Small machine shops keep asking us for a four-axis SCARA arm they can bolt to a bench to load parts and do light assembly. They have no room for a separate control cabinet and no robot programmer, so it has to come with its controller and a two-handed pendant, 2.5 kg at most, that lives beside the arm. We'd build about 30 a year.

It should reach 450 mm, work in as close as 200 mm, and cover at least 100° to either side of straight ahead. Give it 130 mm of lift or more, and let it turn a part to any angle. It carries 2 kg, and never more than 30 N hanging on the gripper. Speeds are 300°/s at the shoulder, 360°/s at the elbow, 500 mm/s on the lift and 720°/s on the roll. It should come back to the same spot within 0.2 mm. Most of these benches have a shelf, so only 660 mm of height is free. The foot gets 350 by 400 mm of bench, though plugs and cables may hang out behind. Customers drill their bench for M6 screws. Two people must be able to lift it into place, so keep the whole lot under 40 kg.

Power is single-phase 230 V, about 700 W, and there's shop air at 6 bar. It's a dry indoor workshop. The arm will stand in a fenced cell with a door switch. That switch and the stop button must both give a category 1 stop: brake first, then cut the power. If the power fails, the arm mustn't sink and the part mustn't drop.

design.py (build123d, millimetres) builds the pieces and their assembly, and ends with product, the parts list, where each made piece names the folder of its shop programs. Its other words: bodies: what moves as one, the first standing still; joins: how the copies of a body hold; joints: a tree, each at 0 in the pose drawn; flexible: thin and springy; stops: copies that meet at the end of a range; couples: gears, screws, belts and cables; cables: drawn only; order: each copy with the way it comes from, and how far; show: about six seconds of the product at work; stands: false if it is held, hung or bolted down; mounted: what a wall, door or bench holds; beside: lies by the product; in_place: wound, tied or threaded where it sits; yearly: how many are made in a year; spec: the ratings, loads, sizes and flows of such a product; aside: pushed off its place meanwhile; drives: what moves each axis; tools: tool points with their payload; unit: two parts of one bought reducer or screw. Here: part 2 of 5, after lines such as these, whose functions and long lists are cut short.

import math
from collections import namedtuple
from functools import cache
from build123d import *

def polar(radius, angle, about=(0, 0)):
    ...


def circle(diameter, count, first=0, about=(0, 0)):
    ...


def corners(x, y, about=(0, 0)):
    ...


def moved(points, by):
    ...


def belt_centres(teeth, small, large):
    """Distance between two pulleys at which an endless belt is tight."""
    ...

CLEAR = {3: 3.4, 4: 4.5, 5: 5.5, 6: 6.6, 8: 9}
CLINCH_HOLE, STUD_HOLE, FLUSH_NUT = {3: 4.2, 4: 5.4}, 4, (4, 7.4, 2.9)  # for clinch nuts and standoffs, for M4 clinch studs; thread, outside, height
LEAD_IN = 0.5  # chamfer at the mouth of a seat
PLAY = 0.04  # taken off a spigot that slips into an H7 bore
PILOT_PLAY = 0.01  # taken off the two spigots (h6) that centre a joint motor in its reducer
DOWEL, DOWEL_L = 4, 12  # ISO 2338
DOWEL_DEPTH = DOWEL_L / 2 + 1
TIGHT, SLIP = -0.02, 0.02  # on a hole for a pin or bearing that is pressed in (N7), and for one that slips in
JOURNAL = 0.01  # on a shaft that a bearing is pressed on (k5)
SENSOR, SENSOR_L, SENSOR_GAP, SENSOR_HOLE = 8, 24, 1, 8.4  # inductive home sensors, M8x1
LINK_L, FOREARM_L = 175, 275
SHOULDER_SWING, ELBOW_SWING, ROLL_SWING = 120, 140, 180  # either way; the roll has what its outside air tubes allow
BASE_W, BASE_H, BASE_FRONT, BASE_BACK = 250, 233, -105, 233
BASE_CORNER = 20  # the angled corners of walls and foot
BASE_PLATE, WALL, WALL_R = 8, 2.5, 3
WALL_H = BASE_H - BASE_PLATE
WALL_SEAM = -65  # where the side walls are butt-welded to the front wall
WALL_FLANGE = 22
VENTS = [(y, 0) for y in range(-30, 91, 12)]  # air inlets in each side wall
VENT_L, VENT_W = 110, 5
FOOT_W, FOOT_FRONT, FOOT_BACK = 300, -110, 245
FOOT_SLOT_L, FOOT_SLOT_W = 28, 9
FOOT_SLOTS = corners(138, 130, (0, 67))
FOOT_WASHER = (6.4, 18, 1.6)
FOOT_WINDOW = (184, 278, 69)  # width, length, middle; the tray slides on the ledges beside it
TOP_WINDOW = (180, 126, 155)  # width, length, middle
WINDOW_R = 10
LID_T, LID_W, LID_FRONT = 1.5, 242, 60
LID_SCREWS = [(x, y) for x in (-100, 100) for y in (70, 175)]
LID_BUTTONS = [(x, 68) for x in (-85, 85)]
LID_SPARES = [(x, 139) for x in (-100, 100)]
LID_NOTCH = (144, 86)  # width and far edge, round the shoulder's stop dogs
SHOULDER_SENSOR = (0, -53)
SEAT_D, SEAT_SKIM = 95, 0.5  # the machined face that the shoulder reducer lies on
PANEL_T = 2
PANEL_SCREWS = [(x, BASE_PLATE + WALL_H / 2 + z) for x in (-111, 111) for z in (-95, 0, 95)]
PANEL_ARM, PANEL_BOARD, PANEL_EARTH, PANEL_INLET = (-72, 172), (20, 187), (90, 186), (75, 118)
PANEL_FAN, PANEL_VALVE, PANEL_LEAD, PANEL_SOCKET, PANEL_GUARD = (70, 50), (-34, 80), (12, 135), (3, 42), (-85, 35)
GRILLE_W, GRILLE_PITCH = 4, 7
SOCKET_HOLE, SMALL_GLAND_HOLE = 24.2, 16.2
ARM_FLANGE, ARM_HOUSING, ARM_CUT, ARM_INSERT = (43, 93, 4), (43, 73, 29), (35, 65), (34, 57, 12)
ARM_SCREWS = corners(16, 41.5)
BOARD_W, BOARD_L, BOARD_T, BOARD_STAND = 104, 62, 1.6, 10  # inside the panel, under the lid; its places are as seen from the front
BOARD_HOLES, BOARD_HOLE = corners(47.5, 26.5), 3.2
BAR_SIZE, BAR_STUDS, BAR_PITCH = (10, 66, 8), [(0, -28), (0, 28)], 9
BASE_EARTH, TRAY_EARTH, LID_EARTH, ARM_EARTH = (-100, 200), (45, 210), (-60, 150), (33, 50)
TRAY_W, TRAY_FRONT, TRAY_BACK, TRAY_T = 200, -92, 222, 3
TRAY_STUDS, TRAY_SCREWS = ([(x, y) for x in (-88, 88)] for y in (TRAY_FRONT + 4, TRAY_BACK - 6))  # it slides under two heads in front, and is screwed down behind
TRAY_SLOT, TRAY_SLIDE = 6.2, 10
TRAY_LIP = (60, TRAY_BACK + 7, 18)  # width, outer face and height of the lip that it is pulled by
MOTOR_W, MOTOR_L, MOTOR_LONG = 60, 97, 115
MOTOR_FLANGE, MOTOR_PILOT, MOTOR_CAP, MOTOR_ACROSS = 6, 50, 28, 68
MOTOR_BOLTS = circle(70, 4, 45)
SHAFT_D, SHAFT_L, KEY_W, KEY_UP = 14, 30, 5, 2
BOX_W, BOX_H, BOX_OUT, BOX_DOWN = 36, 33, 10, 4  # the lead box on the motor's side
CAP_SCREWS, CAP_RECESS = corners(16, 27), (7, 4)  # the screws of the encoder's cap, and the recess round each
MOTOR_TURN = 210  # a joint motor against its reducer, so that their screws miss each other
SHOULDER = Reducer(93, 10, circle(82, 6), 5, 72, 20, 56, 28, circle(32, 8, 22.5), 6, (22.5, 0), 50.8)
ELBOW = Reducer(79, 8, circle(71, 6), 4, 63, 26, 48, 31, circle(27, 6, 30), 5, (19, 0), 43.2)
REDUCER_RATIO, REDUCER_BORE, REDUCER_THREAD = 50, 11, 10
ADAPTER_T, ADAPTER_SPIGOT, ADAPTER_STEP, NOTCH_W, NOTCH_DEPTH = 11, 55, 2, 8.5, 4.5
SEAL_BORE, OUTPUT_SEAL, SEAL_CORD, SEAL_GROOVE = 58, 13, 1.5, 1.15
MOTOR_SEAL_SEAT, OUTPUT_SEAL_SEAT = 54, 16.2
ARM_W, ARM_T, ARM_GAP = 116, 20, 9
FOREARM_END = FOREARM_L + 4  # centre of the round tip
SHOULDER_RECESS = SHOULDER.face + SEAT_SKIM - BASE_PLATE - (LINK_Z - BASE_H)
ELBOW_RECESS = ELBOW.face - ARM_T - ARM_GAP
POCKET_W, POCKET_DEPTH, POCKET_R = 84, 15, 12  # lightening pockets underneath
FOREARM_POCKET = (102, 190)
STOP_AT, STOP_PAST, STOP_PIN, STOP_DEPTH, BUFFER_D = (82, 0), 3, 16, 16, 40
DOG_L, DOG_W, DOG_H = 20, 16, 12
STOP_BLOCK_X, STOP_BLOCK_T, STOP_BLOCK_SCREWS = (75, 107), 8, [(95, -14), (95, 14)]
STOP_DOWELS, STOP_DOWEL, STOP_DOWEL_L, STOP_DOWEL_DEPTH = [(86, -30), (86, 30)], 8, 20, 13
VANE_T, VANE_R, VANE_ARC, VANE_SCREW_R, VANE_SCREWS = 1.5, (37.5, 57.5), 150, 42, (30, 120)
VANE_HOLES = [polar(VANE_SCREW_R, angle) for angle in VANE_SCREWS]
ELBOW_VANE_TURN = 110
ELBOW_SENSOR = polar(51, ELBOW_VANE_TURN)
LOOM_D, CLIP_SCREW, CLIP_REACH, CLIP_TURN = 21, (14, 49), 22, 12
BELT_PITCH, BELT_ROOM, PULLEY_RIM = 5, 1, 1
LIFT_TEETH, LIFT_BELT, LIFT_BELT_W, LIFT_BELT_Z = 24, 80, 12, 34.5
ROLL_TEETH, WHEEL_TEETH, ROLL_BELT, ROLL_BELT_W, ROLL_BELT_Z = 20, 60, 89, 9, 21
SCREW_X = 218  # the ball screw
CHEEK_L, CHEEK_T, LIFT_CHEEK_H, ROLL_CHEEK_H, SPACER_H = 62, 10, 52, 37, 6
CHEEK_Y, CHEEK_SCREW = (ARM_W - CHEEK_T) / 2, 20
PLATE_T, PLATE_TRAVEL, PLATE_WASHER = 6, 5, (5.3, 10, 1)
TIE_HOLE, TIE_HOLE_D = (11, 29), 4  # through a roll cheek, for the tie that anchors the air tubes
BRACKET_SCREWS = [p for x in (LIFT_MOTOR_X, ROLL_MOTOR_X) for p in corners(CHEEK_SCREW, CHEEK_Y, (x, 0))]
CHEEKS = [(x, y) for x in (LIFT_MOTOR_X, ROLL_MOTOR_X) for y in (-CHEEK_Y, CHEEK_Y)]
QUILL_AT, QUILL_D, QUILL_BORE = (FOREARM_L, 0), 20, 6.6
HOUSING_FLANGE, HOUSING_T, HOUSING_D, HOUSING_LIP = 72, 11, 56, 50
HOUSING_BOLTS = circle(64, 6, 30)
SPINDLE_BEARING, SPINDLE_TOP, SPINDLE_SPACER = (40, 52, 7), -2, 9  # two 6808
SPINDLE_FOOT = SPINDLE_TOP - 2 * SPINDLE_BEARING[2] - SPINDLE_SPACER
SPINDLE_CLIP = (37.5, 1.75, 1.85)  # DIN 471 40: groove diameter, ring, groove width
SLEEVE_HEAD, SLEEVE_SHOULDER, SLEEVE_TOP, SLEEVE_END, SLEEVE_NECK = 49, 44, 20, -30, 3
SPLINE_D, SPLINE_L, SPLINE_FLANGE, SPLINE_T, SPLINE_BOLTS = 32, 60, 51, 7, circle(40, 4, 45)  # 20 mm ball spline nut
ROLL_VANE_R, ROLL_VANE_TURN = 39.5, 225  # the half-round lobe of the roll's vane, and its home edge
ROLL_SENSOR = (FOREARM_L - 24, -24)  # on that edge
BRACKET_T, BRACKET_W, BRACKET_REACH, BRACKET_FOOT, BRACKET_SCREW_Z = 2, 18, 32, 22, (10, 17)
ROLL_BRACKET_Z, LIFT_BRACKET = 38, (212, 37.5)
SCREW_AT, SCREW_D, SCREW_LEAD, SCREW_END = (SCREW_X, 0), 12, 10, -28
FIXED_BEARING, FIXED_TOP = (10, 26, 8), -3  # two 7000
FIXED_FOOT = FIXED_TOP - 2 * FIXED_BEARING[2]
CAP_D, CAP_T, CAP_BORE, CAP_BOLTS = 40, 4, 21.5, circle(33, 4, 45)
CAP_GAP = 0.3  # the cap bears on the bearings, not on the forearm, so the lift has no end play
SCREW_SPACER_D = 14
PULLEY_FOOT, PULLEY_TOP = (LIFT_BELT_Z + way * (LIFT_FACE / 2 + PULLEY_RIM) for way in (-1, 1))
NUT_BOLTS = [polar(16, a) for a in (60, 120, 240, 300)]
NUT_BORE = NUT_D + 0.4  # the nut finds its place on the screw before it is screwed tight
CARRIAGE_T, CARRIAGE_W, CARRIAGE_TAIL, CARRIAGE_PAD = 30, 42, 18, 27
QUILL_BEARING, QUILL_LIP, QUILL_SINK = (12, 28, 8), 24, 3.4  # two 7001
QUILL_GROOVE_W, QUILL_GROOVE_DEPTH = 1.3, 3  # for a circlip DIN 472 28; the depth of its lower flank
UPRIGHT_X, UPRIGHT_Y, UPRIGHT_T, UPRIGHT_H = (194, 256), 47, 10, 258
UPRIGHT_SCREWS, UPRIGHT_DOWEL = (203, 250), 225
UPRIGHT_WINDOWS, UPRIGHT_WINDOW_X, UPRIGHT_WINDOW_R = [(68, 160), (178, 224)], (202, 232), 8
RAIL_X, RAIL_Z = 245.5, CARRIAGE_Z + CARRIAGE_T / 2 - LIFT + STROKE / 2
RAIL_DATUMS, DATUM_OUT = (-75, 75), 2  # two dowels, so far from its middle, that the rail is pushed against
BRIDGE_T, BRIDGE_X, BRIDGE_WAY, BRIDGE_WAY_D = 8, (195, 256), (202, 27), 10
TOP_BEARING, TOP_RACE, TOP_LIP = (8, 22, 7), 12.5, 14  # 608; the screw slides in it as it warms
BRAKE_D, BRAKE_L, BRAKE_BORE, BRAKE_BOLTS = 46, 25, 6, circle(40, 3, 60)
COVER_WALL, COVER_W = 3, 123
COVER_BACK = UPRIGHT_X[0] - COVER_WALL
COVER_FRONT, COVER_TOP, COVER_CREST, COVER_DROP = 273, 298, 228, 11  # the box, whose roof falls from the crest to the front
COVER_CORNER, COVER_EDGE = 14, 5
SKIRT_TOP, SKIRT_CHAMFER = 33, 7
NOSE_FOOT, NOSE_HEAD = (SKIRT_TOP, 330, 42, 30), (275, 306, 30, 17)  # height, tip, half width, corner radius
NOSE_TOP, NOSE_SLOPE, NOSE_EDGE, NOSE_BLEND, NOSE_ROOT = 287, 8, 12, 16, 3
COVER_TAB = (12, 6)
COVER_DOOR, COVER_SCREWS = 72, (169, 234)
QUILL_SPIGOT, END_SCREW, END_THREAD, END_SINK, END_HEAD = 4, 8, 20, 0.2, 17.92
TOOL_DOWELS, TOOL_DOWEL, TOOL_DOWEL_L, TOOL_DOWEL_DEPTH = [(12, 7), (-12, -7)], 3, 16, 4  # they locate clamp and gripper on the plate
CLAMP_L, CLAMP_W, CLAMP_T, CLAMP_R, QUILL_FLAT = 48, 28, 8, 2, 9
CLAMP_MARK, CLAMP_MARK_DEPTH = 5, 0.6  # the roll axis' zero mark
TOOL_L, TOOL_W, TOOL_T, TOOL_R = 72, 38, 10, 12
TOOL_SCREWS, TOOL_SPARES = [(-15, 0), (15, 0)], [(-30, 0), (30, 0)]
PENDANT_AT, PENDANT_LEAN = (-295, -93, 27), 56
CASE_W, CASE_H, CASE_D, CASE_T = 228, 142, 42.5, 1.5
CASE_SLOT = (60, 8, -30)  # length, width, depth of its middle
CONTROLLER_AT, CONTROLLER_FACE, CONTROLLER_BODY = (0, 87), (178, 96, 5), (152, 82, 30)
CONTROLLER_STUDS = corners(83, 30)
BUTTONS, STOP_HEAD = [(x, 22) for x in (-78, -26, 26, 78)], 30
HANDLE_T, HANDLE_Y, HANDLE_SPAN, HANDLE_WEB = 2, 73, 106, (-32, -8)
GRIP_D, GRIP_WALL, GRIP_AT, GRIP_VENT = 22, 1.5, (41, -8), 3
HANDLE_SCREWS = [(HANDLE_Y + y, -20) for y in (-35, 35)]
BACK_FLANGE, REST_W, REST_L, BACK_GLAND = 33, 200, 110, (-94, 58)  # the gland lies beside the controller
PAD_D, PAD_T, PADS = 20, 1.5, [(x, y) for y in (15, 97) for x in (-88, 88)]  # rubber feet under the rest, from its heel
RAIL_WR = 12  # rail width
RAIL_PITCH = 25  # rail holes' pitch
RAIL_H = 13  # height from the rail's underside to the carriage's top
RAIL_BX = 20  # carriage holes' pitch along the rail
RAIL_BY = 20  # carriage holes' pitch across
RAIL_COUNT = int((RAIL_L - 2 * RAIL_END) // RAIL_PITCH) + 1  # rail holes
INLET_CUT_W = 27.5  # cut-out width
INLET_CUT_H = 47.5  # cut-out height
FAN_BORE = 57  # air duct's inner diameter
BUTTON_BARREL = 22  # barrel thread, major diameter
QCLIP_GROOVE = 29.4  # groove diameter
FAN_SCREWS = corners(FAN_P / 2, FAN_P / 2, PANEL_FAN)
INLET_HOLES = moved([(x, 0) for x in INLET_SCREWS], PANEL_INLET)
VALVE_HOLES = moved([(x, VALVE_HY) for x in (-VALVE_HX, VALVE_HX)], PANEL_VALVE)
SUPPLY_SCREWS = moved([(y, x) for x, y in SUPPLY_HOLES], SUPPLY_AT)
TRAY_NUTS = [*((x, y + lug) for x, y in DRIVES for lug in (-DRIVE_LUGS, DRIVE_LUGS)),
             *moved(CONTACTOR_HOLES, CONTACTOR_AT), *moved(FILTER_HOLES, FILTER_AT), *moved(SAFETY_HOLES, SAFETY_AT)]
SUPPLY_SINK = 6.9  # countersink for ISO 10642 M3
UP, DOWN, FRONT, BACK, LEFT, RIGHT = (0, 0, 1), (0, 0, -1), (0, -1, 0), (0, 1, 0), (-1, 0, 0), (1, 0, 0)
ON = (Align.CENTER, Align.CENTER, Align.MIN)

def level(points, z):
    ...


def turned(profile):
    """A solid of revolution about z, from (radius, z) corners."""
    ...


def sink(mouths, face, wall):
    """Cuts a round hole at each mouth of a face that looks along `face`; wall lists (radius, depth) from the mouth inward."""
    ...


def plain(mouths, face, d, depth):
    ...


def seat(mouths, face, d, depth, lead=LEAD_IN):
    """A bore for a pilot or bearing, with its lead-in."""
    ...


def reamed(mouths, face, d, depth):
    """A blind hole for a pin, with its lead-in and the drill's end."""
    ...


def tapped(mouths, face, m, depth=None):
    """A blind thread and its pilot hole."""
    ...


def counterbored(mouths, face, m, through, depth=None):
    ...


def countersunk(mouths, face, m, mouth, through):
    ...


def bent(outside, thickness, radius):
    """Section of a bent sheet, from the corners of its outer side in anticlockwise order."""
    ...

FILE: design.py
# ---------------------------------------------------------------- base

def foot_outline():
    with BuildSketch() as outline:
        with Locations((0, (FOOT_FRONT + FOOT_BACK) / 2)):
            Rectangle(FOOT_W, FOOT_BACK - FOOT_FRONT)
        chamfer(outline.vertices(), BASE_CORNER)
        with Locations((0, FOOT_WINDOW[2])):
            RectangleRounded(*FOOT_WINDOW[:2], WINDOW_R, mode=Mode.SUBTRACT)
        with Locations(*FOOT_SLOTS):
            SlotOverall(FOOT_SLOT_L, FOOT_SLOT_W, rotation=90, mode=Mode.SUBTRACT)
    return outline.sketch


def make_foot_plate():
    with BuildPart() as foot:
        extrude(foot_outline(), amount=BASE_PLATE)
        plain(level(TRAY_STUDS + TRAY_SCREWS, 0), DOWN, 4, BASE_PLATE)  # M4
    return foot.part


def base_front(inset, back):
    """Corners of the base's plan, so far inside its outer faces."""
    x, y, cut = BASE_W / 2 - inset, BASE_FRONT + inset, BASE_CORNER - inset * (2 - math.sqrt(2))
    return [(-x, back), (-x, y + cut), (cut - x, y), (x - cut, y), (x, y + cut), (x, back)]


def make_front_wall():
    with BuildPart() as wall:
        extrude(bent(base_front(0, WALL_SEAM), WALL, WALL_R), amount=WALL_H, dir=UP)
    return wall.part


FLANGE_SCREWS = [(x, BASE_BACK, z - BASE_PLATE - WALL_H / 2) for x, z in PANEL_SCREWS if x > 0]


def make_side_wall():
    """The right wall, with z = 0 at half height; turned over, it is the left one."""
    x = BASE_W / 2
    with BuildPart() as wall:
        extrude(bent([(x, WALL_SEAM), (x, BASE_BACK), (x - WALL_FLANGE, BASE_BACK)], WALL, WALL_R), amount=WALL_H / 2, both=True)
        with BuildSketch(Plane.YZ.offset(x)):
            with Locations(*VENTS):
                SlotOverall(VENT_L, VENT_W, rotation=90)
        extrude(amount=-WALL, mode=Mode.SUBTRACT)
        plain(FLANGE_SCREWS, BACK, CLINCH_HOLE[4], WALL)
    return wall.part


def top_outline():
    with BuildSketch() as outline:
        Polygon(*base_front(WALL, BASE_BACK - WALL), align=None)
        fillet(outline.vertices(), WALL_R)
        with Locations((0, TOP_WINDOW[2])):
            RectangleRounded(*TOP_WINDOW[:2], WINDOW_R, mode=Mode.SUBTRACT)
    return outline.sketch


TOP_THREADS = [*LID_SCREWS, *LID_BUTTONS, BASE_EARTH]


def make_top_plate():
    with BuildPart() as top:
        extrude(top_outline(), amount=BASE_PLATE)
        plain([(0, 0, 0)], DOWN, SEAT_D, SEAT_SKIM)
        seat([(0, 0, SEAT_SKIM)], DOWN, SHOULDER.pilot, BASE_PLATE)
        plain(level(SHOULDER.bolts, 0), DOWN, CLEAR[SHOULDER.screw], BASE_PLATE)
        plain(level(TOP_THREADS, 0), DOWN, 4, BASE_PLATE)  # M4
        plain(level([SHOULDER_SENSOR], 0), DOWN, SENSOR, BASE_PLATE)  # M8x1
    return top.part


def make_stop_dog():
    with BuildPart() as dog:
        Box(DOG_L, DOG_W, DOG_H, align=ON)
    return dog.part


def make_lid():
    with BuildPart() as lid:
        with BuildSketch():
            with Locations((0, (LID_FRONT + BASE_BACK) / 2)):
                RectangleRounded(LID_W, BASE_BACK - LID_FRONT, 2)
            RectangleRounded(LID_NOTCH[0], 2 * LID_NOTCH[1], 4, mode=Mode.SUBTRACT)
            with Locations(*LID_SCREWS, *LID_BUTTONS, *LID_SPARES):
                Circle(CLEAR[4] / 2, mode=Mode.SUBTRACT)
            with Locations(LID_EARTH):
                Circle(STUD_HOLE / 2, mode=Mode.SUBTRACT)
        extrude(amount=LID_T)
    return lid.part


def make_rear_panel():
    with BuildPart() as panel:
        with BuildSketch():
            with Locations((0, BASE_PLATE + WALL_H / 2)):
                RectangleRounded(BASE_W - 2 * WALL, WALL_H - 1, 2)
            with Locations(*PANEL_SCREWS, *moved(ARM_SCREWS, PANEL_ARM)):
                Circle(CLEAR[4] / 2, mode=Mode.SUBTRACT)
            with Locations(*FAN_SCREWS):
                Circle(3, mode=Mode.SUBTRACT)
            with Locations(*INLET_HOLES, *VALVE_HOLES):
                Circle(CLEAR[3] / 2, mode=Mode.SUBTRACT)
            for at, d in (([PANEL_SOCKET], SOCKET_HOLE), ([PANEL_LEAD, PANEL_GUARD], SMALL_GLAND_HOLE), (moved(BOARD_HOLES, PANEL_BOARD), CLINCH_HOLE[3]), (moved(BAR_STUDS, PANEL_EARTH), STUD_HOLE)):
                with Locations(*at):
                    Circle(d / 2, mode=Mode.SUBTRACT)
            with Locations(PANEL_ARM):
                RectangleRounded(*ARM_CUT, 2, mode=Mode.SUBTRACT)
            with Locations(PANEL_INLET):
                RectangleRounded(INLET_CUT_W, INLET_CUT_H, 1, mode=Mode.SUBTRACT)
            for row in range(-3, 4):  # the fan's grille
                with Locations((PANEL_FAN[0], PANEL_FAN[1] + row * GRILLE_PITCH)):
                    SlotOverall(round(2 * math.sqrt((FAN_BORE / 2) ** 2 - (row * GRILLE_PITCH) ** 2)), GRILLE_W, mode=Mode.SUBTRACT)
        extrude(amount=PANEL_T)
    return panel.part


def tray_outline():
    """The flat of the tray, without its lip."""
    with BuildSketch() as outline:
        with Locations((0, (TRAY_FRONT + TRAY_BACK) / 2)):
            RectangleRounded(TRAY_W, TRAY_BACK - TRAY_FRONT, 5)
        with Locations(*moved(TRAY_STUDS, (0, 0.5 - TRAY_SLIDE / 2))):
            SlotCenterToCenter(TRAY_SLIDE, TRAY_SLOT, rotation=90, mode=Mode.SUBTRACT)
        for at, d in ((TRAY_SCREWS, CLEAR[4]), (TRAY_NUTS, FLUSH_NUT[1]), ([TRAY_EARTH], STUD_HOLE)):
            with Locations(*at):
                Circle(d / 2, mode=Mode.SUBTRACT)
    return outline.sketch


def make_tray():
    width, face, height = TRAY_LIP
    with BuildPart() as tray:
        extrude(tray_outline(), amount=TRAY_T)
        lip = bent([(TRAY_BACK, 0), (face, 0), (face, height)], TRAY_T, TRAY_T)
        extrude(Plane.YZ * lip, amount=width / 2, both=True)
        countersunk(level(SUPPLY_SCREWS, 0), DOWN, 3, SUPPLY_SINK, TRAY_T)
    return tray.part


def make_interface_board():
    with BuildPart() as board:
        with BuildSketch():
            Rectangle(BOARD_W, BOARD_L)
            with Locations(*BOARD_HOLES):
                Circle(BOARD_HOLE / 2, mode=Mode.SUBTRACT)
        extrude(amount=BOARD_T)
    return board.part


# ---------------------------------------------------------------- joints and links

def adapter_profile(unit):
    """z = 0 lies on the reducer's flange; the motor sits on z = -ADAPTER_T."""
    bore, spigot, rim, c = MOTOR_PILOT / 2, (ADAPTER_SPIGOT - PILOT_PLAY) / 2, unit.od / 2, LEAD_IN
    step, floor = MOTOR_SEAL_SEAT / 2, SEAL_GROOVE - ADAPTER_T
    return [(bore, ADAPTER_STEP), (bore, floor + 0.3), (bore + 0.3, floor), (step, floor), (step, -ADAPTER_T), (rim - c, -ADAPTER_T), (rim, c - ADAPTER_T),
            (rim, -c), (rim - c, 0), (spigot, 0), (spigot, ADAPTER_STEP - c), (spigot - c, ADAPTER_STEP)]


ADAPTER_BOLTS = circle(70, 4, 45 + MOTOR_TURN)


def make_shoulder_adapter():
    with BuildPart() as adapter:
        add(turned(adapter_profile(SHOULDER)))
        plain(level(ADAPTER_BOLTS + SHOULDER.bolts, 0), UP, 5, ADAPTER_T)  # M5
    return adapter.part


def make_elbow_adapter():
    with BuildPart() as adapter:
        add(turned(adapter_profile(ELBOW)))
        plain(level(ADAPTER_BOLTS, 0), UP, 5, ADAPTER_T)  # M5
        plain(level(ELBOW.bolts, 0), UP, CLEAR[ELBOW.screw], ADAPTER_T)
        with BuildSketch(Plane.XY.offset(-ADAPTER_T)):  # room for the screws' heads under the motor's flange
            with PolarLocations(ELBOW.bolts[0][0] + NOTCH_W / 2, len(ELBOW.bolts)):
                SlotCenterToCenter(NOTCH_W, NOTCH_W)
        extrude(amount=NOTCH_DEPTH, mode=Mode.SUBTRACT)
    return adapter.part


def arm_outline(length):
    with BuildSketch() as outline:
        with Locations((length / 2, 0)):
            SlotCenterToCenter(length, ARM_W)
    return outline.sketch


def arm_pocket(span):
    with BuildSketch() as pocket:
        with Locations((sum(span) / 2, 0)):
            RectangleRounded(span[1] - span[0], POCKET_W, POCKET_R)
    return pocket.sketch


LINK_ELBOW = (LINK_L, 0)
ELBOW_STUDS = moved(ELBOW.studs, LINK_ELBOW)
ELBOW_DOWEL = moved([ELBOW.dowel], LINK_ELBOW)
ELBOW_VANE_HOLES = [polar(VANE_SCREW_R, ELBOW_VANE_TURN + angle, LINK_ELBOW) for angle in VANE_SCREWS]


def make_link():
    with BuildPart() as link:
        extrude(arm_outline(LINK_L), amount=ARM_T)
        seat([(0, 0, 0)], DOWN, SHOULDER.output, SHOULDER_RECESS)
        plain([(0, 0, SHOULDER_RECESS)], DOWN, OUTPUT_SEAL_SEAT, SEAL_GROOVE)
        counterbored(level(SHOULDER.studs, ARM_T), UP, SHOULDER.stud, ARM_T)
        reamed(level([SHOULDER.dowel], SHOULDER_RECESS), DOWN, DOWEL + TIGHT, DOWEL_DEPTH)
        seat(level([STOP_AT], 0), DOWN, STOP_PIN + TIGHT, STOP_DEPTH)
        tapped(level(VANE_HOLES, 0), DOWN, 3)
        seat([(LINK_L, 0, ARM_T)], UP, ELBOW.output, ELBOW_RECESS)
        plain([(LINK_L, 0, ARM_T - ELBOW_RECESS)], UP, OUTPUT_SEAL_SEAT, SEAL_GROOVE)
        counterbored(level(ELBOW_STUDS + STOP_BLOCK_SCREWS, 0), DOWN, ELBOW.stud, ARM_T)
        reamed(level(ELBOW_DOWEL, ARM_T - ELBOW_RECESS), UP, DOWEL + TIGHT, DOWEL_DEPTH)
        reamed(level(STOP_DOWELS, ARM_T), UP, STOP_DOWEL + TIGHT, STOP_DOWEL_DEPTH)
        tapped(level(ELBOW_VANE_HOLES, ARM_T), UP, 3)
    return link.part


def stop_block_outline():
    """Its two slanted ends lie square to the path of the elbow's buffer."""
    slant = math.radians(180 - ELBOW_SWING - STOP_PAST)
    half = [(x, (LINK_L - x) * math.tan(slant) - BUFFER_D / 2 / math.cos(slant)) for x in STOP_BLOCK_X[::-1]]
    with BuildSketch() as outline:
        Polygon(*half, *((x, -y) for x, y in half[::-1]), align=None)
        fillet(outline.vertices(), 3)
    return outline.sketch


def make_stop_block():
    with BuildPart() as block:
        extrude(stop_block_outline(), amount=STOP_BLOCK_T)
        seat(level(STOP_DOWELS, 0), DOWN, STOP_DOWEL + SLIP, STOP_BLOCK_T, 0.3)
        plain(level(STOP_BLOCK_SCREWS, 0), DOWN, 5, STOP_BLOCK_T)  # M5
    return block.part


def make_home_vane():
    inner, outer = VANE_R
    with BuildPart() as vane:
        with BuildSketch():
            with BuildLine():
                for r in VANE_R:
                    CenterArc((0, 0), r, 0, VANE_ARC)
                for angle in (0, VANE_ARC):
                    Line(polar(inner, angle), polar(outer, angle))
            make_face()
            with Locations(*VANE_HOLES):
                Circle(CLEAR[3] / 2, mode=Mode.SUBTRACT)
        extrude(amount=VANE_T)
    return vane.part


UPRIGHT_MIDDLES = (-UPRIGHT_Y - UPRIGHT_T / 2, UPRIGHT_Y + UPRIGHT_T / 2)
UPRIGHT_BOLTS = [(x, y) for y in UPRIGHT_MIDDLES for x in UPRIGHT_SCREWS]
UPRIGHT_DOWELS = [(UPRIGHT_DOWEL, y) for y in UPRIGHT_MIDDLES]


def make_forearm():
    with BuildPart() as arm:
        extrude(arm_outline(FOREARM_END), amount=-ARM_T)
        extrude(Pos(0, 0, -ARM_T) * arm_pocket(FOREARM_POCKET), amount=POCKET_DEPTH, mode=Mode.SUBTRACT)
        seat([(0, 0, 0)], UP, ELBOW.pilot, ARM_T)
        tapped(level([*ELBOW.bolts, ARM_EARTH], 0), UP, ELBOW.screw)
        tapped(level([*BRACKET_SCREWS, CLIP_SCREW], 0), UP, 5)
        reamed(level(CHEEKS + UPRIGHT_DOWELS, 0), UP, DOWEL + TIGHT, DOWEL_DEPTH)
        plain(level([ELBOW_SENSOR], 0), UP, SENSOR, ARM_T)
        for at, bore, top, lip, bolts in ((QUILL_AT, HOUSING_D, SPINDLE_TOP, HOUSING_LIP, HOUSING_BOLTS), (SCREW_AT, FIXED_BEARING[1] + TIGHT, FIXED_TOP, CAP_BORE, CAP_BOLTS)):
            seat(level([at], -ARM_T), DOWN, bore, ARM_T + top)
            plain(level([at], 0), UP, lip, ARM_T)
            tapped(level(moved(bolts, at), -ARM_T), DOWN, 3)
        counterbored(level(UPRIGHT_BOLTS, -ARM_T), DOWN, 5, ARM_T)
        seat(level([STOP_AT], -ARM_T), DOWN, STOP_PIN + TIGHT, STOP_DEPTH)
    return arm.part


CHEEK_HOLES = [(-CHEEK_SCREW, 0), (CHEEK_SCREW, 0)]


def cheek(height):
    with BuildPart() as block:
        Box(CHEEK_L, CHEEK_T, height, align=ON)
        plain(level(CHEEK_HOLES, 0), DOWN, CLEAR[5], height)
        reamed([(0, 0, 0)], DOWN, DOWEL + SLIP, DOWEL_DEPTH)
    return block.part


def make_lift_cheek():
    return cheek(LIFT_CHEEK_H)


def make_roll_cheek():
    with BuildPart() as block:
        add(cheek(ROLL_CHEEK_H))
        plain([(TIE_HOLE[0], CHEEK_T / 2, TIE_HOLE[1])], BACK, TIE_HOLE_D, CHEEK_T)
    return block.part


PLATE_SLOTS = corners(CHEEK_SCREW, CHEEK_Y)


def make_motor_plate():
    """It slides in its slots to tighten the belt."""
    with BuildPart() as plate:
        with BuildSketch():
            Rectangle(CHEEK_L, ARM_W)
            with Locations(*PLATE_SLOTS):
                SlotCenterToCenter(PLATE_TRAVEL, CLEAR[5], mode=Mode.SUBTRACT)
        extrude(amount=-PLATE_T)
        seat([(0, 0, 0)], UP, MOTOR_PILOT, PLATE_T)
        plain(level(MOTOR_BOLTS, 0), UP, 5, PLATE_T)  # M5
    return plate.part


# ---------------------------------------------------------------- roll spindle and lift

def housing_profile():
    lip, bore, body, rim, c = HOUSING_LIP / 2, SPINDLE_BEARING[1] / 2, (HOUSING_D - PLAY) / 2, HOUSING_FLANGE / 2, LEAD_IN
    foot, top = -ARM_T - HOUSING_T, SPINDLE_TOP - 0.1  # the forearm's lip bears on the bearing, not on the housing
    return [(lip, foot), (rim - c, foot), (rim, foot + c), (rim, -ARM_T), (body, -ARM_T), (body, top - c), (body - c, top),
            (bore + c, top), (bore, top - c), (bore, SPINDLE_FOOT), (lip, SPINDLE_FOOT)]


def make_spindle_housing():
    with BuildPart() as housing:
        add(turned(housing_profile()))
        counterbored(level(HOUSING_BOLTS, -ARM_T - HOUSING_T), DOWN, 3, HOUSING_T)
    return housing.part


def sleeve_profile():
    bore, journal, shoulder, head, c = SPLINE_D / 2, (SPINDLE_BEARING[0] + JOURNAL) / 2, SLEEVE_SHOULDER / 2, SLEEVE_HEAD / 2, LEAD_IN
    groove, lip, neck = SPINDLE_CLIP[0] / 2, SPINDLE_FOOT - SPINDLE_CLIP[2], SPINDLE_TOP + SLEEVE_NECK
    return [(bore, SLEEVE_END), (journal - c, SLEEVE_END), (journal, SLEEVE_END + c), (journal, lip), (groove, lip), (groove, SPINDLE_FOOT), (journal, SPINDLE_FOOT),
            (journal, SPINDLE_TOP), (shoulder, SPINDLE_TOP), (shoulder, neck), (head, neck), (head, SLEEVE_TOP - c), (head - c, SLEEVE_TOP), (bore + c, SLEEVE_TOP), (bore, SLEEVE_TOP - c)]


SLEEVE_THREAD = 9


def make_spline_sleeve():
    with BuildPart() as sleeve:
        add(turned(sleeve_profile()))
        tapped(level(SPLINE_BOLTS, SLEEVE_TOP), UP, 4, SLEEVE_THREAD)
    return sleeve.part


def make_roll_vane():
    with BuildPart() as vane:
        with BuildSketch():
            Circle(ROLL_VANE_R)
            Rectangle(2 * ROLL_VANE_R, ROLL_VANE_R, rotation=ROLL_VANE_TURN, align=(Align.CENTER, Align.MAX), mode=Mode.INTERSECT)
            Circle(SPLINE_FLANGE / 2)
            Circle(SPLINE_D / 2 + 0.2, mode=Mode.SUBTRACT)
            with Locations(*SPLINE_BOLTS):
                Circle(CLEAR[4] / 2, mode=Mode.SUBTRACT)
        extrude(amount=VANE_T)
    return vane.part


SPINDLE_RING = (48.5, SPINDLE_BEARING[1] - 0.1, SPINDLE_SPACER)  # bore, outside, length
SCREW_RING = (FIXED_BEARING[0] + SLIP, SCREW_SPACER_D, PULLEY_FOOT - FIXED_TOP)


def ring(bore, outside, length):
    with BuildPart() as tube:
        with BuildSketch():
            Circle(outside / 2)
            Circle(bore / 2, mode=Mode.SUBTRACT)
        extrude(amount=length)
    return tube.part


def make_spindle_spacer():
    return ring(*SPINDLE_RING)


def make_screw_spacer():
    return ring(*SCREW_RING)


def cap_profile():
    bore, spigot, rim, step, c = CAP_BORE / 2, (FIXED_BEARING[1] - 0.1) / 2, CAP_D / 2, FIXED_FOOT + ARM_T + CAP_GAP, 0.3
    return [(bore, -CAP_T), (rim - c, -CAP_T), (rim, c - CAP_T), (rim, 0), (spigot, 0), (spigot, step - c), (spigot - c, step), (bore, step)]


def make_bearing_cap():
    with BuildPart() as cap:
        add(turned(cap_profile()))
        plain(level(CAP_BOLTS, 0), UP, CLEAR[3], CAP_T)
    return cap.part


RAIL_HOLES = [(RAIL_X, RAIL_Z + (k - (RAIL_COUNT - 1) / 2) * RAIL_PITCH) for k in range(RAIL_COUNT)]
RAIL_DOWELS = [(RAIL_X - (RAIL_WR + DOWEL) / 2, RAIL_Z + z) for z in RAIL_DATUMS]
BRACKET_SENSOR = (0, -UPRIGHT_Y - ROLL_SENSOR[1])
ROLL_BRACKET_HOLES = [(ROLL_SENSOR[0], ROLL_BRACKET_Z + z) for z in BRACKET_SCREW_Z]
LIFT_BRACKET_HOLES = [(LIFT_BRACKET[0] + z, LIFT_BRACKET[1]) for z in BRACKET_SCREW_Z]
COVER_THREAD = 9


def upright_windows():
    with BuildSketch() as windows:
        for low, high in UPRIGHT_WINDOWS:
            with Locations((sum(UPRIGHT_WINDOW_X) / 2, (low + high) / 2)):
                RectangleRounded(UPRIGHT_WINDOW_X[1] - UPRIGHT_WINDOW_X[0], high - low, UPRIGHT_WINDOW_R)
    return windows.sketch


def make_upright():
    """Drawn lying: y is its height. The rear one carries the rail, and the front one the roll's sensor."""
    with BuildPart() as post:
        with Locations((sum(UPRIGHT_X) / 2, UPRIGHT_H / 2)):
            Box(UPRIGHT_X[1] - UPRIGHT_X[0], UPRIGHT_H, UPRIGHT_T)
        extrude(upright_windows(), amount=UPRIGHT_T, both=True, mode=Mode.SUBTRACT)
        plain(level(RAIL_HOLES + ROLL_BRACKET_HOLES, UPRIGHT_T / 2), UP, 3, UPRIGHT_T)  # M3
        seat(level(RAIL_DOWELS, UPRIGHT_T / 2), UP, DOWEL + TIGHT, UPRIGHT_T, 0.3)
        for y, face in ((0, FRONT), (UPRIGHT_H, BACK)):
            tapped([(x, y, 0) for x in UPRIGHT_SCREWS], face, 5)
            reamed([(UPRIGHT_DOWEL, y, 0)], face, DOWEL + SLIP, DOWEL_DEPTH)
        tapped([(UPRIGHT_X[0], y, 0) for y in COVER_SCREWS], LEFT, 4, COVER_THREAD)
    return post.part


def bridge_outline():
    with BuildSketch() as outline:
        with Locations((sum(BRIDGE_X) / 2, 0)):
            RectangleRounded(BRIDGE_X[1] - BRIDGE_X[0], 2 * (UPRIGHT_Y + UPRIGHT_T), 3)
    return outline.sketch


def make_bridge():
    with BuildPart() as bridge:
        extrude(bridge_outline(), amount=BRIDGE_T)
        seat(level([SCREW_AT], BRIDGE_T), UP, TOP_BEARING[1] + TIGHT, TOP_BEARING[2])
        for at, d in (([SCREW_AT], TOP_LIP), (UPRIGHT_BOLTS, CLEAR[5]), (UPRIGHT_DOWELS, DOWEL + TIGHT), (moved(BRAKE_BOLTS, SCREW_AT) + LIFT_BRACKET_HOLES, 3)):
            plain(level(at, 0), DOWN, d, BRIDGE_T)
        seat(level([BRIDGE_WAY], BRIDGE_T), UP, BRIDGE_WAY_D, BRIDGE_T)
    return bridge.part


BLOCK_Y = UPRIGHT_Y - RAIL_H
BLOCK_HOLES = corners(RAIL_BY / 2, RAIL_BX / 2, (RAIL_X, CARRIAGE_T / 2))
BLOCK_GRIP = 22  # metal under the heads of the block's screws


def carriage_outline():
    with BuildSketch() as outline:
        with Locations(((SCREW_X - CARRIAGE_TAIL + FOREARM_L) / 2, 0)):
            Rectangle(FOREARM_L - SCREW_X + CARRIAGE_TAIL, CARRIAGE_W)
        with Locations((RAIL_X, BLOCK_Y / 2)):
            Rectangle(CARRIAGE_PAD, BLOCK_Y)
        fillet([v for v in outline.vertices() if v.X < FOREARM_L - 1 and v.Y < BLOCK_Y - 1], 7)
        with Locations(QUILL_AT):
            Circle(CARRIAGE_W / 2)
    return outline.sketch


def make_carriage():
    with BuildPart() as carriage:
        extrude(carriage_outline(), amount=CARRIAGE_T)
        seat(level([SCREW_AT], 0), DOWN, NUT_BORE, CARRIAGE_T)
        tapped(level(moved(NUT_BOLTS, SCREW_AT), 0), DOWN, 4)
        seat(level([QUILL_AT], CARRIAGE_T), UP, QUILL_BEARING[1] + TIGHT, QUILL_SINK + 2 * QUILL_BEARING[2], 0.3)
        plain(level([QUILL_AT], 0), DOWN, QUILL_LIP, CARRIAGE_T)
        plain(level([QUILL_AT], CARRIAGE_T - QUILL_GROOVE_DEPTH), DOWN, QCLIP_GROOVE, QUILL_GROOVE_W)
        width = BLOCK_Y + CARRIAGE_W / 2
        counterbored([(x, -CARRIAGE_W / 2, z) for x, z in BLOCK_HOLES], FRONT, 3, width, width - BLOCK_GRIP)
    return carriage.part


def make_sensor_bracket():
    with BuildPart() as bracket:
        section = bent([(-BRACKET_REACH, 0), (0, 0), (0, BRACKET_FOOT)], BRACKET_T, BRACKET_T)
        extrude(Plane.YZ * section, amount=BRACKET_W / 2, both=True)
        plain(level([BRACKET_SENSOR], 0), DOWN, SENSOR_HOLE, BRACKET_T)
        plain([(0, 0, z) for z in BRACKET_SCREW_Z], BACK, CLEAR[3], BRACKET_T)
    return bracket.part


# ---------------------------------------------------------------- cover

def cover_box(wall):
    """The tower over screw and rail, so far inside its outer faces."""
    back, front, top = COVER_BACK + wall, COVER_FRONT - wall, COVER_TOP - wall
    with BuildPart() as box:
        with BuildSketch(Plane.XZ) as side:
            with BuildLine():
                Polyline((front, top - COVER_DROP), (front, 0), (back, 0), (back, top), (COVER_CREST, top))
                TangentArc((COVER_CREST, top), (front, top - COVER_DROP), tangent=(1, 0))
            make_face()
            fillet(side.vertices().group_by(Axis.X)[-1].sort_by(Axis.Y)[-1], COVER_CORNER - wall)
        extrude(amount=COVER_W / 2 - wall, both=True)
        flanks = [e for face in box.faces().filter_by(Plane.XZ) for e in face.edges()]
        fillet([e for e in flanks if e.center().X > back + 1 and e.center().Z > 1], COVER_EDGE - wall)
    return box.part


def nose_section(z, wall):
    """The nose at one height: round in front, and flaring into the tower behind."""
    share = (z - NOSE_FOOT[0]) / (NOSE_HEAD[0] - NOSE_FOOT[0])
    tip, half, corner = (a + (b - a) * share - wall for a, b in zip(NOSE_FOOT[1:], NOSE_HEAD[1:]))
    blend, flare = NOSE_BLEND + wall, 72
    start = COVER_FRONT + NOSE_BLEND - 2
    wing = polar(blend, -90 - flare, (start, half + blend))
    root = (COVER_FRONT - NOSE_BLEND, wing[1])
    with BuildSketch(Plane.XY.offset(z)) as section:
        with BuildLine():
            for way in (1, -1):
                flip = lambda x, y: (x, way * y)
                Line(flip(*root), flip(*wing))
                RadiusArc(flip(*wing), flip(start, half), -way * blend)
                Line(flip(start, half), flip(tip - corner, half))
                RadiusArc(flip(tip - corner, half), flip(tip, half - corner), way * corner)
            Line((tip, half - corner), (tip, corner - half))
            Line(root, (root[0], -root[1]))
        make_face()
    return section.sketch


def cover_nose(wall):
    roof = Plane((COVER_FRONT, 0, NOSE_TOP - wall), z_dir=(math.sin(math.radians(NOSE_SLOPE)), 0, math.cos(math.radians(NOSE_SLOPE))))
    with BuildPart() as nose:
        loft([nose_section(z, wall) for z in (SKIRT_TOP - SKIRT_CHAMFER - 2, NOSE_TOP + 4)], ruled=True)
        split(bisect_by=roof, keep=Keep.BOTTOM)
        fillet([e for e in nose.faces().sort_by(Axis.Z)[-1].edges() if e.center().X > COVER_FRONT - wall], NOSE_EDGE - wall)
    return nose.part


def cover_skirt(wall):
    """The round foot over the large pulley, which laps the forearm's edge."""
    with BuildPart() as skirt:
        with BuildSketch(Plane.XY.offset(-ARM_T)):
            with Locations((FOREARM_END - COVER_W / 2, 0)):
                SlotCenterToCenter(COVER_W, COVER_W - 2 * wall)
        extrude(amount=ARM_T + SKIRT_TOP - wall)
        chamfer(skirt.edges().group_by(Axis.Z)[-1], SKIRT_CHAMFER - wall * (2 - math.sqrt(2)))
        split(bisect_by=Plane.YZ.offset(COVER_BACK + wall))
    return skirt.part


def cover_root():
    """The blend of the nose into the skirt's top; it runs out on the skirt's chamfer."""
    with BuildPart() as root:
        loft([nose_section(SKIRT_TOP + NOSE_ROOT * up, -NOSE_ROOT * out) for up, out in ((-0.1, 1.2), (0.3, 0.3), (1, -0.05))])
        with Locations((FOREARM_END, 0, SKIRT_TOP - SKIRT_CHAMFER)):
            Cone(COVER_W / 2, COVER_W / 2 - 2 * SKIRT_CHAMFER, 2 * SKIRT_CHAMFER, align=ON, mode=Mode.INTERSECT)
    return root.part


COVER_HOLES = [(COVER_BACK, y, z) for y in UPRIGHT_MIDDLES for z in COVER_SCREWS]


def make_cover():
    with BuildPart() as cover:
        add(cover_root())
        for wall, mode in ((0, Mode.ADD), (COVER_WALL, Mode.SUBTRACT)):
            add(cover_box(wall).fuse(cover_skirt(wall), cover_nose(wall)), mode=mode)
        with BuildSketch(Plane.YZ.offset(COVER_BACK)):  # the forearm, belts and leads pass under the back wall
            with Locations((0, -ARM_T / 2)):
                Rectangle(COVER_W - 2 * COVER_WALL, ARM_T)
            RectangleRounded(2 * UPRIGHT_Y, 2 * COVER_DOOR, 6)
        extrude(amount=COVER_WALL, mode=Mode.SUBTRACT)
        with Locations(*((COVER_BACK, way * (COVER_W - COVER_WALL) / 2, 1) for way in (1, -1))):  # tabs that straddle the motor bracket
            Box(COVER_TAB[0], COVER_WALL, COVER_TAB[1], align=(Align.MAX, Align.CENTER, Align.MIN))
        plain(COVER_HOLES, LEFT, CLEAR[4], COVER_WALL)
    return cover.part

# ---------------------------------------------------------------- tool

def make_tool_clamp():
    with BuildPart() as clamp:
        with BuildSketch():
            RectangleRounded(CLAMP_L, CLAMP_W, CLAMP_R)
        extrude(amount=CLAMP_T)
        seat([(0, 0, CLAMP_T)], UP, QUILL_D, CLAMP_T)
        plain(level(TOOL_SCREWS, 0), DOWN, CLEAR[4], CLAMP_T)
        reamed(level(TOOL_DOWELS, 0), DOWN, TOOL_DOWEL + SLIP, TOOL_DOWEL_DEPTH)
        plain([(0, -CLAMP_W / 2, CLAMP_T / 2)], FRONT, 4, CLAMP_W / 2)  # M4 set screw, in the quill's notch
        with BuildSketch():
            with Locations((CLAMP_MARK, -CLAMP_W / 2)):
                RegularPolygon(CLAMP_MARK_DEPTH, 4)
        extrude(amount=CLAMP_T, mode=Mode.SUBTRACT)
    return clamp.part


def make_tool_plate():
    with BuildPart() as plate:
        with BuildSketch():
            RectangleRounded(TOOL_L, TOOL_W, TOOL_R)
        extrude(amount=-TOOL_T)
        seat([(0, 0, 0)], UP, QUILL_D, QUILL_SPIGOT, 0.3)
        countersunk([(0, 0, -TOOL_T)], DOWN, END_SCREW, END_HEAD + 2 * END_SINK, TOOL_T)
        seat(level(TOOL_DOWELS, 0), UP, TOOL_DOWEL + TIGHT, TOOL_T, 0.3)
        plain(level(TOOL_SCREWS, 0), UP, CLEAR[4], TOOL_T)
        plain(level(TOOL_SPARES, 0), UP, 5, TOOL_T)  # M5, for other tools
    return plate.part


# ---------------------------------------------------------------- pendant

CASE_BEND = 2 * CASE_T  # outer radius
CASE_EAR = CASE_BEND + 1  # from this depth on the walls reach into the corners
CASE_GAP = 0.4


def case_face():
    with BuildSketch() as face:
        with Locations(CONTROLLER_AT):
            RectangleRounded(CONTROLLER_BODY[0] + 1, CONTROLLER_BODY[1] + 1, 1)
        with Locations(*moved(CONTROLLER_STUDS, CONTROLLER_AT)):
            Circle(CLEAR[3] / 2)
        with Locations(*BUTTONS):
            Circle((BUTTON_BARREL + 0.3) / 2)
    return face.sketch


def make_pendant_case():
    x, flat_x, flat_y = CASE_W / 2, CASE_W / 2 - CASE_BEND, CASE_H / 2 - CASE_BEND
    with BuildPart() as case:
        sides = bent([(x, -CASE_D), (x, 0), (-x, 0), (-x, -CASE_D)], CASE_T, CASE_T)
        extrude(Plane.XZ.offset(-CASE_H / 2) * sides, amount=flat_y, both=True)
        ends = bent([(CASE_H, -CASE_D), (CASE_H, 0), (0, 0), (0, -CASE_D)], CASE_T, CASE_T)
        extrude(Plane.YZ * ends, amount=flat_x, both=True)
        with BuildSketch(Plane.XY.offset(-CASE_D)):  # closed corners
            with Locations((0, CASE_T / 2), (0, CASE_H - CASE_T / 2)):
                Rectangle(CASE_W, CASE_T)
            with Locations((CASE_T / 2 - x, CASE_H / 2), (x - CASE_T / 2, CASE_H / 2)):
                Rectangle(CASE_T, CASE_H - 2 * (CASE_T + CASE_GAP))
        extrude(amount=CASE_D - CASE_EAR)
        extrude(case_face(), amount=-CASE_T, mode=Mode.SUBTRACT)
        with BuildSketch(Plane.XZ):
            with Locations((0, CASE_SLOT[2])):
                SlotOverall(*CASE_SLOT[:2])
        extrude(amount=-CASE_T, mode=Mode.SUBTRACT)
        plain([(x, y, z) for y, z in HANDLE_SCREWS], RIGHT, CLEAR[4], CASE_W)
    return case.part


BACK_Z, BACK_X, BACK_Y = -CASE_D - CASE_T, CASE_W / 2 - CASE_T, (4, CASE_H - 2)
REST_HEEL = (CASE_D * math.cos(math.radians(PENDANT_LEAN)) - PENDANT_AT[2] + PAD_T) / math.sin(math.radians(PENDANT_LEAN))  # where the back's plane meets the top of the feet


def make_pendant_back():
    """It closes the case, and its tongue is the rest that the pendant leans on."""
    with BuildPart() as back:
        tray = bent([(-BACK_X, BACK_Z + BACK_FLANGE), (-BACK_X, BACK_Z), (BACK_X, BACK_Z), (BACK_X, BACK_Z + BACK_FLANGE)], CASE_T, CASE_T)
        extrude(Plane.XZ.offset(-BACK_Y[0]) * tray, amount=BACK_Y[1] - BACK_Y[0], dir=BACK)
        heel = (REST_HEEL, -CASE_D)
        rest = bent([(CASE_H / 4, -CASE_D), heel, polar(REST_L, -PENDANT_LEAN, heel)], CASE_T, CASE_T)
        extrude(Plane.YZ * rest, amount=REST_W / 2, both=True)
        plain([(BACK_X, y, z) for y, z in HANDLE_SCREWS], RIGHT, CLINCH_HOLE[4], 2 * BACK_X)
        plain(level([BACK_GLAND], BACK_Z), DOWN, SMALL_GLAND_HOLE, CASE_T)
    return back.part


def handle_arm():
    """One arm of a handle bracket, from the end of its bend to the grip; x is outward from the case."""
    root, r = 2 * HANDLE_T + 2, GRIP_D / 2
    with BuildSketch() as arm:
        with BuildLine():
            low, high = polar(r, -70, GRIP_AT), polar(r, 105, GRIP_AT)
            Polyline(high, (root, HANDLE_WEB[1]), (2 * HANDLE_T, HANDLE_WEB[1]), (2 * HANDLE_T, HANDLE_WEB[0]), (root, HANDLE_WEB[0]), low)
            ThreePointArc(low, polar(r, 0, GRIP_AT), high)
        make_face()
        with Locations(GRIP_AT):
            Circle(GRIP_VENT / 2, mode=Mode.SUBTRACT)
    return arm.sketch


def make_handle_bracket():
    """The same piece both sides; y = 0 is its middle."""
    y = HANDLE_SPAN / 2
    with BuildPart() as bracket:
        web = bent([(3 * HANDLE_T, y), (0, y), (0, -y), (3 * HANDLE_T, -y)], HANDLE_T, HANDLE_T)
        extrude(Pos(0, 0, HANDLE_WEB[0]) * web, amount=HANDLE_WEB[1] - HANDLE_WEB[0], dir=UP)
        for side in (y, HANDLE_T - y):
            extrude(Plane.XZ.offset(-side) * handle_arm(), amount=HANDLE_T, dir=FRONT)
        plain([(0, at - HANDLE_Y, z) for at, z in HANDLE_SCREWS], LEFT, CLEAR[4], HANDLE_T)
    return bracket.part


GRIP_L = HANDLE_SPAN - 2 * HANDLE_T


def make_grip():
    return ring(GRIP_D - 2 * GRIP_WALL, GRIP_D, GRIP_L)


# ---------------------------------------------------------------- standard parts

# head diameter, head height, key
HEADS = {"ISO4762": {3: (5.5, 3, 2.5), 4: (7, 4, 3), 5: (8.5, 5, 4), 6: (10, 6, 5)}, "ISO7380": {3: (5.7, 1.65, 2), 4: (7.6, 2.2, 2.5)},
         "ISO10642": {3: (6.72, 1.86, 2), 8: (END_HEAD, 4.96, 5)}, "ISO4026": {4: (4, 0, 2)}}
NUTS = {"ISO4032 M3": (3, 5.5, 2.4), "ISO4032 M4": (4, 7, 3.2), "ISO4035 M8x1": (8, 13, 4)}


@cache
def make_screw(name):
    standard, size = name.split()
    m, length = map(int, size[1:].split("x"))
    d, h, key = HEADS[standard][m]
    head, top = {"ISO4762": ([(m / 2, 0), (d / 2, 0), (d / 2, 0.9 * h), (0.45 * d, h)], h),
                 "ISO7380": ([(m / 2, 0), (d / 2, 0), (d / 2, 0.15 * h), (0.41 * d, 0.6 * h), (0.24 * d, h)], h),
                 "ISO10642": ([(m / 2, -h), (d / 2, 0)], 0), "ISO4026": ([(m / 2, 0)], 0)}[standard]
    with BuildPart() as screw:
        add(turned([(0, -length), (0.4 * m, -length), (m / 2, 0.1 * m - length), *head, (0, top)]))
        with BuildSketch(Plane.XY.offset(top)):
            RegularPolygon(key / 2, 6, major_radius=False)
        extrude(amount=-0.45 * m, mode=Mode.SUBTRACT)
    return screw.part


@cache
def hexagon(bore, flats, height):
    with BuildPart() as nut:
        with BuildSketch():
            RegularPolygon(flats / 2, 6, major_radius=False)
            Circle(bore / 2, mode=Mode.SUBTRACT)
        extrude(amount=height)
    return nut.part


def make_foot_bolt():  # drawn only down to the top of the bench that it goes into
    with BuildPart() as bolt:
        add(make_screw("ISO4762 M6x25"))
        split(bisect_by=Plane.XY.offset(-BASE_PLATE - FOOT_WASHER[2]))
    return bolt.part


def make_fan_screw():
    with BuildPart() as screw:
        add(turned([(0, -9.5), (0.55, -9.5), (2.75, -5.1), (2.75, 0), (5.2, 0), (5.2, 2.6), (3.5, 4.55), (0, 4.55)]))
        with Locations((0, 0, 4.55)):
            for turn in (0, 90):
                Box(5, 1.2, 4, rotation=(0, 0, turn), mode=Mode.SUBTRACT)
    return screw.part


def make_pin(d, length):
    c = min(d / 10, 0.8)
    return turned([(0, 0), (d / 2 - c, 0), (d / 2, c), (d / 2, length - c), (d / 2 - c, length), (0, length)])


def make_clinch_nut():
    shank = CLINCH_HOLE[4] / 2
    return turned([(2, -0.9), (shank, -0.9), (shank, 0), (3.95, 0), (3.95, 2), (2, 2)])


def make_pad():
    return turned([(0, -PAD_T), (0.42 * PAD_D, -PAD_T), (PAD_D / 2, 0), (0, 0)])


def bearing_race(bore, outside):
    """Radius of the balls' circle, half the gap between the rings, and the balls' radius."""
    return (bore + outside) / 4, (outside - bore) / 11, (outside - bore) / 7


def make_outer_ring(bore, outside, width):
    middle, gap, ball = bearing_race(bore, outside)
    with BuildPart() as outer:
        add(ring(2 * (middle + gap), outside, width))
        chamfer(outer.edges().filter_by(GeomType.CIRCLE).group_by(SortBy.RADIUS)[-1], 0.3)
        with Locations((0, 0, width / 2)):
            Torus(middle, ball + 0.03, mode=Mode.SUBTRACT)
    return outer.part


def make_inner_ring(bore, outside, width):  # with its balls, drawn as one ring
    middle, gap, ball = bearing_race(bore, outside)
    with BuildPart() as inner:
        add(ring(bore, 2 * (middle - gap), width))
        chamfer(inner.edges().filter_by(GeomType.CIRCLE).group_by(SortBy.RADIUS)[0], 0.3)
        with Locations((0, 0, width / 2)):
            Torus(middle, ball)
    return inner.part


def make_circlip(bore, outside, thickness):
    with BuildPart() as clip:
        add(ring(bore, outside, thickness))
        Box(outside, 4, 3 * thickness, align=(Align.MIN, Align.CENTER, Align.CENTER), mode=Mode.SUBTRACT)
    return clip.part


def make_sensor():
    """Its sensing face is z = 0."""
    return turned([(0, 0), (SENSOR / 2 - 0.5, 0), (SENSOR / 2, 0.5), (SENSOR / 2, SENSOR_L), (0, SENSOR_L)])


# ---------------------------------------------------------------- motors and reducers

def motor_section():
    with BuildSketch() as section:
        Rectangle(MOTOR_W, MOTOR_W)
        Circle(38.5, mode=Mode.INTERSECT)
    return section.sketch


def box_screws(length):
    return [(MOTOR_W / 2 + 5, y, length - BOX_DOWN - down) for y in (-14, 14) for down in (9, 26)]


def make_motor_case(length):
    """The flange lies on z = 0, the shaft points down, and the lead box is on the +x side."""
    x, cap = MOTOR_W / 2, length - MOTOR_CAP
    with BuildPart() as case:
        extrude(motor_section(), amount=length - 2)
        with BuildSketch(Plane.XY.offset(MOTOR_FLANGE)):  # the body's angled corners
            Circle(MOTOR_W)
            Rectangle(MOTOR_ACROSS, MOTOR_ACROSS, rotation=45, mode=Mode.SUBTRACT)
        extrude(amount=length, mode=Mode.SUBTRACT)
        with BuildSketch(Plane.XY.offset(MOTOR_FLANGE)):  # flutes that let the screws down to the flange
            with PolarLocations(40, 4, 45):
                SlotCenterToCenter(10, 10.5)
        extrude(amount=cap - MOTOR_FLANGE, mode=Mode.SUBTRACT)
        with BuildSketch(Plane.XY.offset(cap)):
            with PolarLocations(40, 4, 45):
                SlotCenterToCenter(10, 9)
        extrude(amount=MOTOR_CAP, mode=Mode.SUBTRACT)
        for z in (MOTOR_FLANGE + 3, cap - 2):  # seams of the end shield and the encoder cap
            with BuildSketch(Plane.XY.offset(z)):
                Rectangle(2 * MOTOR_W, 2 * MOTOR_W)
                Rectangle(MOTOR_W - 0.8, MOTOR_W - 0.8, mode=Mode.SUBTRACT)
            extrude(amount=0.6, mode=Mode.SUBTRACT)
        add(turned([(0, length - 2), (26, length - 2), (19, length), (0, length)]))
        plain(level(CAP_SCREWS, length - 2), UP, *CAP_RECESS)
        with PolarLocations(MOTOR_W / 2, 4):  # notches in the flange's edge
            with Locations((0, -15), (0, 15)):
                Box(4, 7, 3.5, align=ON, mode=Mode.SUBTRACT)
        add(turned([(0, -3), ((MOTOR_PILOT - PILOT_PLAY) / 2, -3), ((MOTOR_PILOT - PILOT_PLAY) / 2, 0), (0, 0)]))
        with BuildSketch(Plane.XY.offset(length - BOX_DOWN - BOX_H)):
            Polygon((x - 1, -BOX_W / 2), (x + 4, -BOX_W / 2), (x + BOX_OUT, 7 - BOX_W / 2), (x + BOX_OUT, BOX_W / 2 - 7), (x + 4, BOX_W / 2), (x - 1, BOX_W / 2), align=None)
        extrude(amount=BOX_H)
        with BuildSketch(Plane.XZ):
            Polygon((x + 4, length - BOX_DOWN), (x + BOX_OUT, length - BOX_DOWN - 5), (x + BOX_OUT, length - BOX_DOWN), align=None)
        extrude(amount=BOX_W / 2, both=True, mode=Mode.SUBTRACT)
        plain(box_screws(length), LEFT, 6, BOX_OUT)
        plain(level(MOTOR_BOLTS, 0), DOWN, CLEAR[5], MOTOR_FLANGE)
        sink([(0, 0, -3)], DOWN, [(SHAFT_D / 2 + 0.05, 0), (SHAFT_D / 2 + 0.05, 15), (16, 15), (16, cap - 7), (5.05, cap - 7), (5.05, cap + 15)])
    return case.part


def make_motor_rotor(length):
    cap, r = length - MOTOR_CAP, (SHAFT_D - 0.02) / 2
    with BuildPart() as rotor:
        add(turned([(0, -SHAFT_L), (r - LEAD_IN, -SHAFT_L), (r, LEAD_IN - SHAFT_L), (r, 12.1), (15.5, 12.1), (15.5, cap - 10.1), (5, cap - 10.1), (5, cap + 11), (0, cap + 11)]))
        with Locations((SHAFT_D / 2 + KEY_UP, 0, 2 - SHAFT_L)):
            Box(KEY_W, KEY_W - 0.02, 20, align=(Align.MAX, Align.CENTER, Align.MIN))
        plain([(0, 0, -SHAFT_L)], DOWN, 5, 12)  # M5
    return rotor.part


def make_case_screw():
    """The head of a screw in a motor's lead box or cap."""
    with BuildPart() as head:
        Cylinder(2.4, 2.5, align=ON)
        plain([(0, 0, 2.5)], UP, 2.2, 1.5)
    return head.part


def make_motor_box_screws(length):
    with BuildPart() as screws:
        with Locations(*(Plane(at, z_dir=RIGHT) for at in box_screws(length)), *(Plane(at) for at in level(CAP_SCREWS, length - 2 - CAP_RECESS[1]))):
            add(make_case_screw())
    return screws.part


def keyed_bore(d, key, up, z, length):
    plain([(0, 0, z)], DOWN, d, length)
    with Locations((0, 0, z)):
        Box(d / 2 + up + 0.2, key, length, align=(Align.MIN, Align.CENTER, Align.MIN), mode=Mode.SUBTRACT)


def make_reducer_housing(unit):
    """Circular spline and outer ring of the crossed roller bearing."""
    f, out, cup, race, mouth = unit.flange, unit.output / 2 + 0.1, unit.cup / 2, unit.body - 3.5, ADAPTER_SPIGOT / 2
    seal = (SEAL_BORE / 2, SEAL_BORE / 2 + 2)
    with BuildPart() as housing:
        add(turned([(mouth, LEAD_IN - f), (mouth + LEAD_IN, -f), (seal[0], -f), (seal[0], SEAL_GROOVE - f), (seal[1], SEAL_GROOVE - f), (seal[1], -f), (unit.od / 2, -f), (unit.od / 2, 0),
                    ((unit.pilot - PLAY) / 2, 0), ((unit.pilot - PLAY) / 2, unit.body - LEAD_IN), (unit.pilot / 2 - LEAD_IN, unit.body), (out, unit.body),
                    (out, race + 2.5), (out + 2.5, race), (out, race - 2.5), (out, unit.face - 13), (cup + 1.5, unit.face - 13), (cup + 1.5, 10 - f),
                    (cup + 0.1, 10 - f), (cup + 0.1, 2.5 - f), (mouth, 2.5 - f)]))
        plain(level(unit.bolts, 0), UP, CLEAR[unit.screw], f)
    return housing.part


def make_reducer_output(unit):
    """Flexspline, and the output flange with its rollers."""
    f, out, cup, race, back = unit.flange, (unit.output - PLAY) / 2, unit.cup / 2, unit.body - 3.5, unit.face - 12
    with BuildPart() as output:
        add(turned([(REDUCER_BORE / 2, back), (cup - 0.6, back), (cup - 0.6, 3 - f), (cup, 3 - f), (cup, back), (out, back), (out, race - 2.5), (out + 2.5, race),
                    (out, race + 2.5), (out, unit.face - LEAD_IN), (out - LEAD_IN, unit.face), (REDUCER_BORE / 2, unit.face)]))
        plain(level(unit.studs, unit.face), UP, unit.stud, REDUCER_THREAD)
        plain(level([unit.dowel], unit.face), UP, DOWEL + 0.03, DOWEL_DEPTH)
    return output.part


def shaft_end(unit):
    return SHAFT_L - ADAPTER_T - unit.flange


def make_wave_generator(unit):
    with BuildPart() as generator:
        with BuildSketch(Plane.XY.offset(3 - unit.flange)):
            Ellipse(unit.cup / 2 - 0.7, unit.cup / 2 - 1.2)
        extrude(amount=7)
        with Locations((0, 0, -unit.flange)):
            Cylinder(12, shaft_end(unit) + unit.flange + 2, align=ON)
        keyed_bore(SHAFT_D, KEY_W, KEY_UP, -unit.flange, shaft_end(unit) + unit.flange)
        plain([(0, 0, shaft_end(unit))], DOWN, CLEAR[5], 2)
    return generator.part


def make_seal(bore):
    with BuildPart() as seal:
        Torus((bore + SEAL_CORD) / 2, SEAL_CORD / 2)
    return seal.part


# ---------------------------------------------------------------- belts, screw, spline and brake

BELT_BACK, BELT_LAND, BELT_TOOTH = 1.17, 0.57, [(0.6, 1.9), (1.3, 1.2), (1.5, 0)]  # outside and inside the pitch line; half a tooth
LIFT_DRIVE, ROLL_DRIVE = (LIFT_BELT, LIFT_TEETH, LIFT_TEETH), (ROLL_BELT, ROLL_TEETH, WHEEL_TEETH)


def belt_run(teeth, small, large):
    """The pulleys' pitch radii and distance, the slant and length of a straight run."""
    r1, r2, c = small * BELT_PITCH / math.tau, large * BELT_PITCH / math.tau, belt_centres(teeth, small, large)
    slant = math.asin((r2 - r1) / c)
    return r1, r2, c, slant, c * math.cos(slant)


def belt_point(drive, s, h):
    """The point s along the belt, clockwise from the far end of the large pulley, and h outside the pitch line."""
    r1, r2, c, slant, run = belt_run(*drive)
    length, wrap = drive[0] * BELT_PITCH, r2 * (math.pi / 2 + slant)
    side, s = (-1, s) if s < length / 2 else (1, length - s)
    if s < wrap:
        return c + (r2 + h) * math.cos(s / r2), side * (r2 + h) * math.sin(s / r2)
    if s < wrap + run:
        return c - (r2 + h) * math.sin(slant) - (s - wrap) * math.cos(slant), side * ((r2 + h) * math.cos(slant) - (s - wrap) * math.sin(slant))
    turn = (length / 2 - s) / r1
    return -(r1 + h) * math.cos(turn), side * (r1 + h) * math.sin(turn)
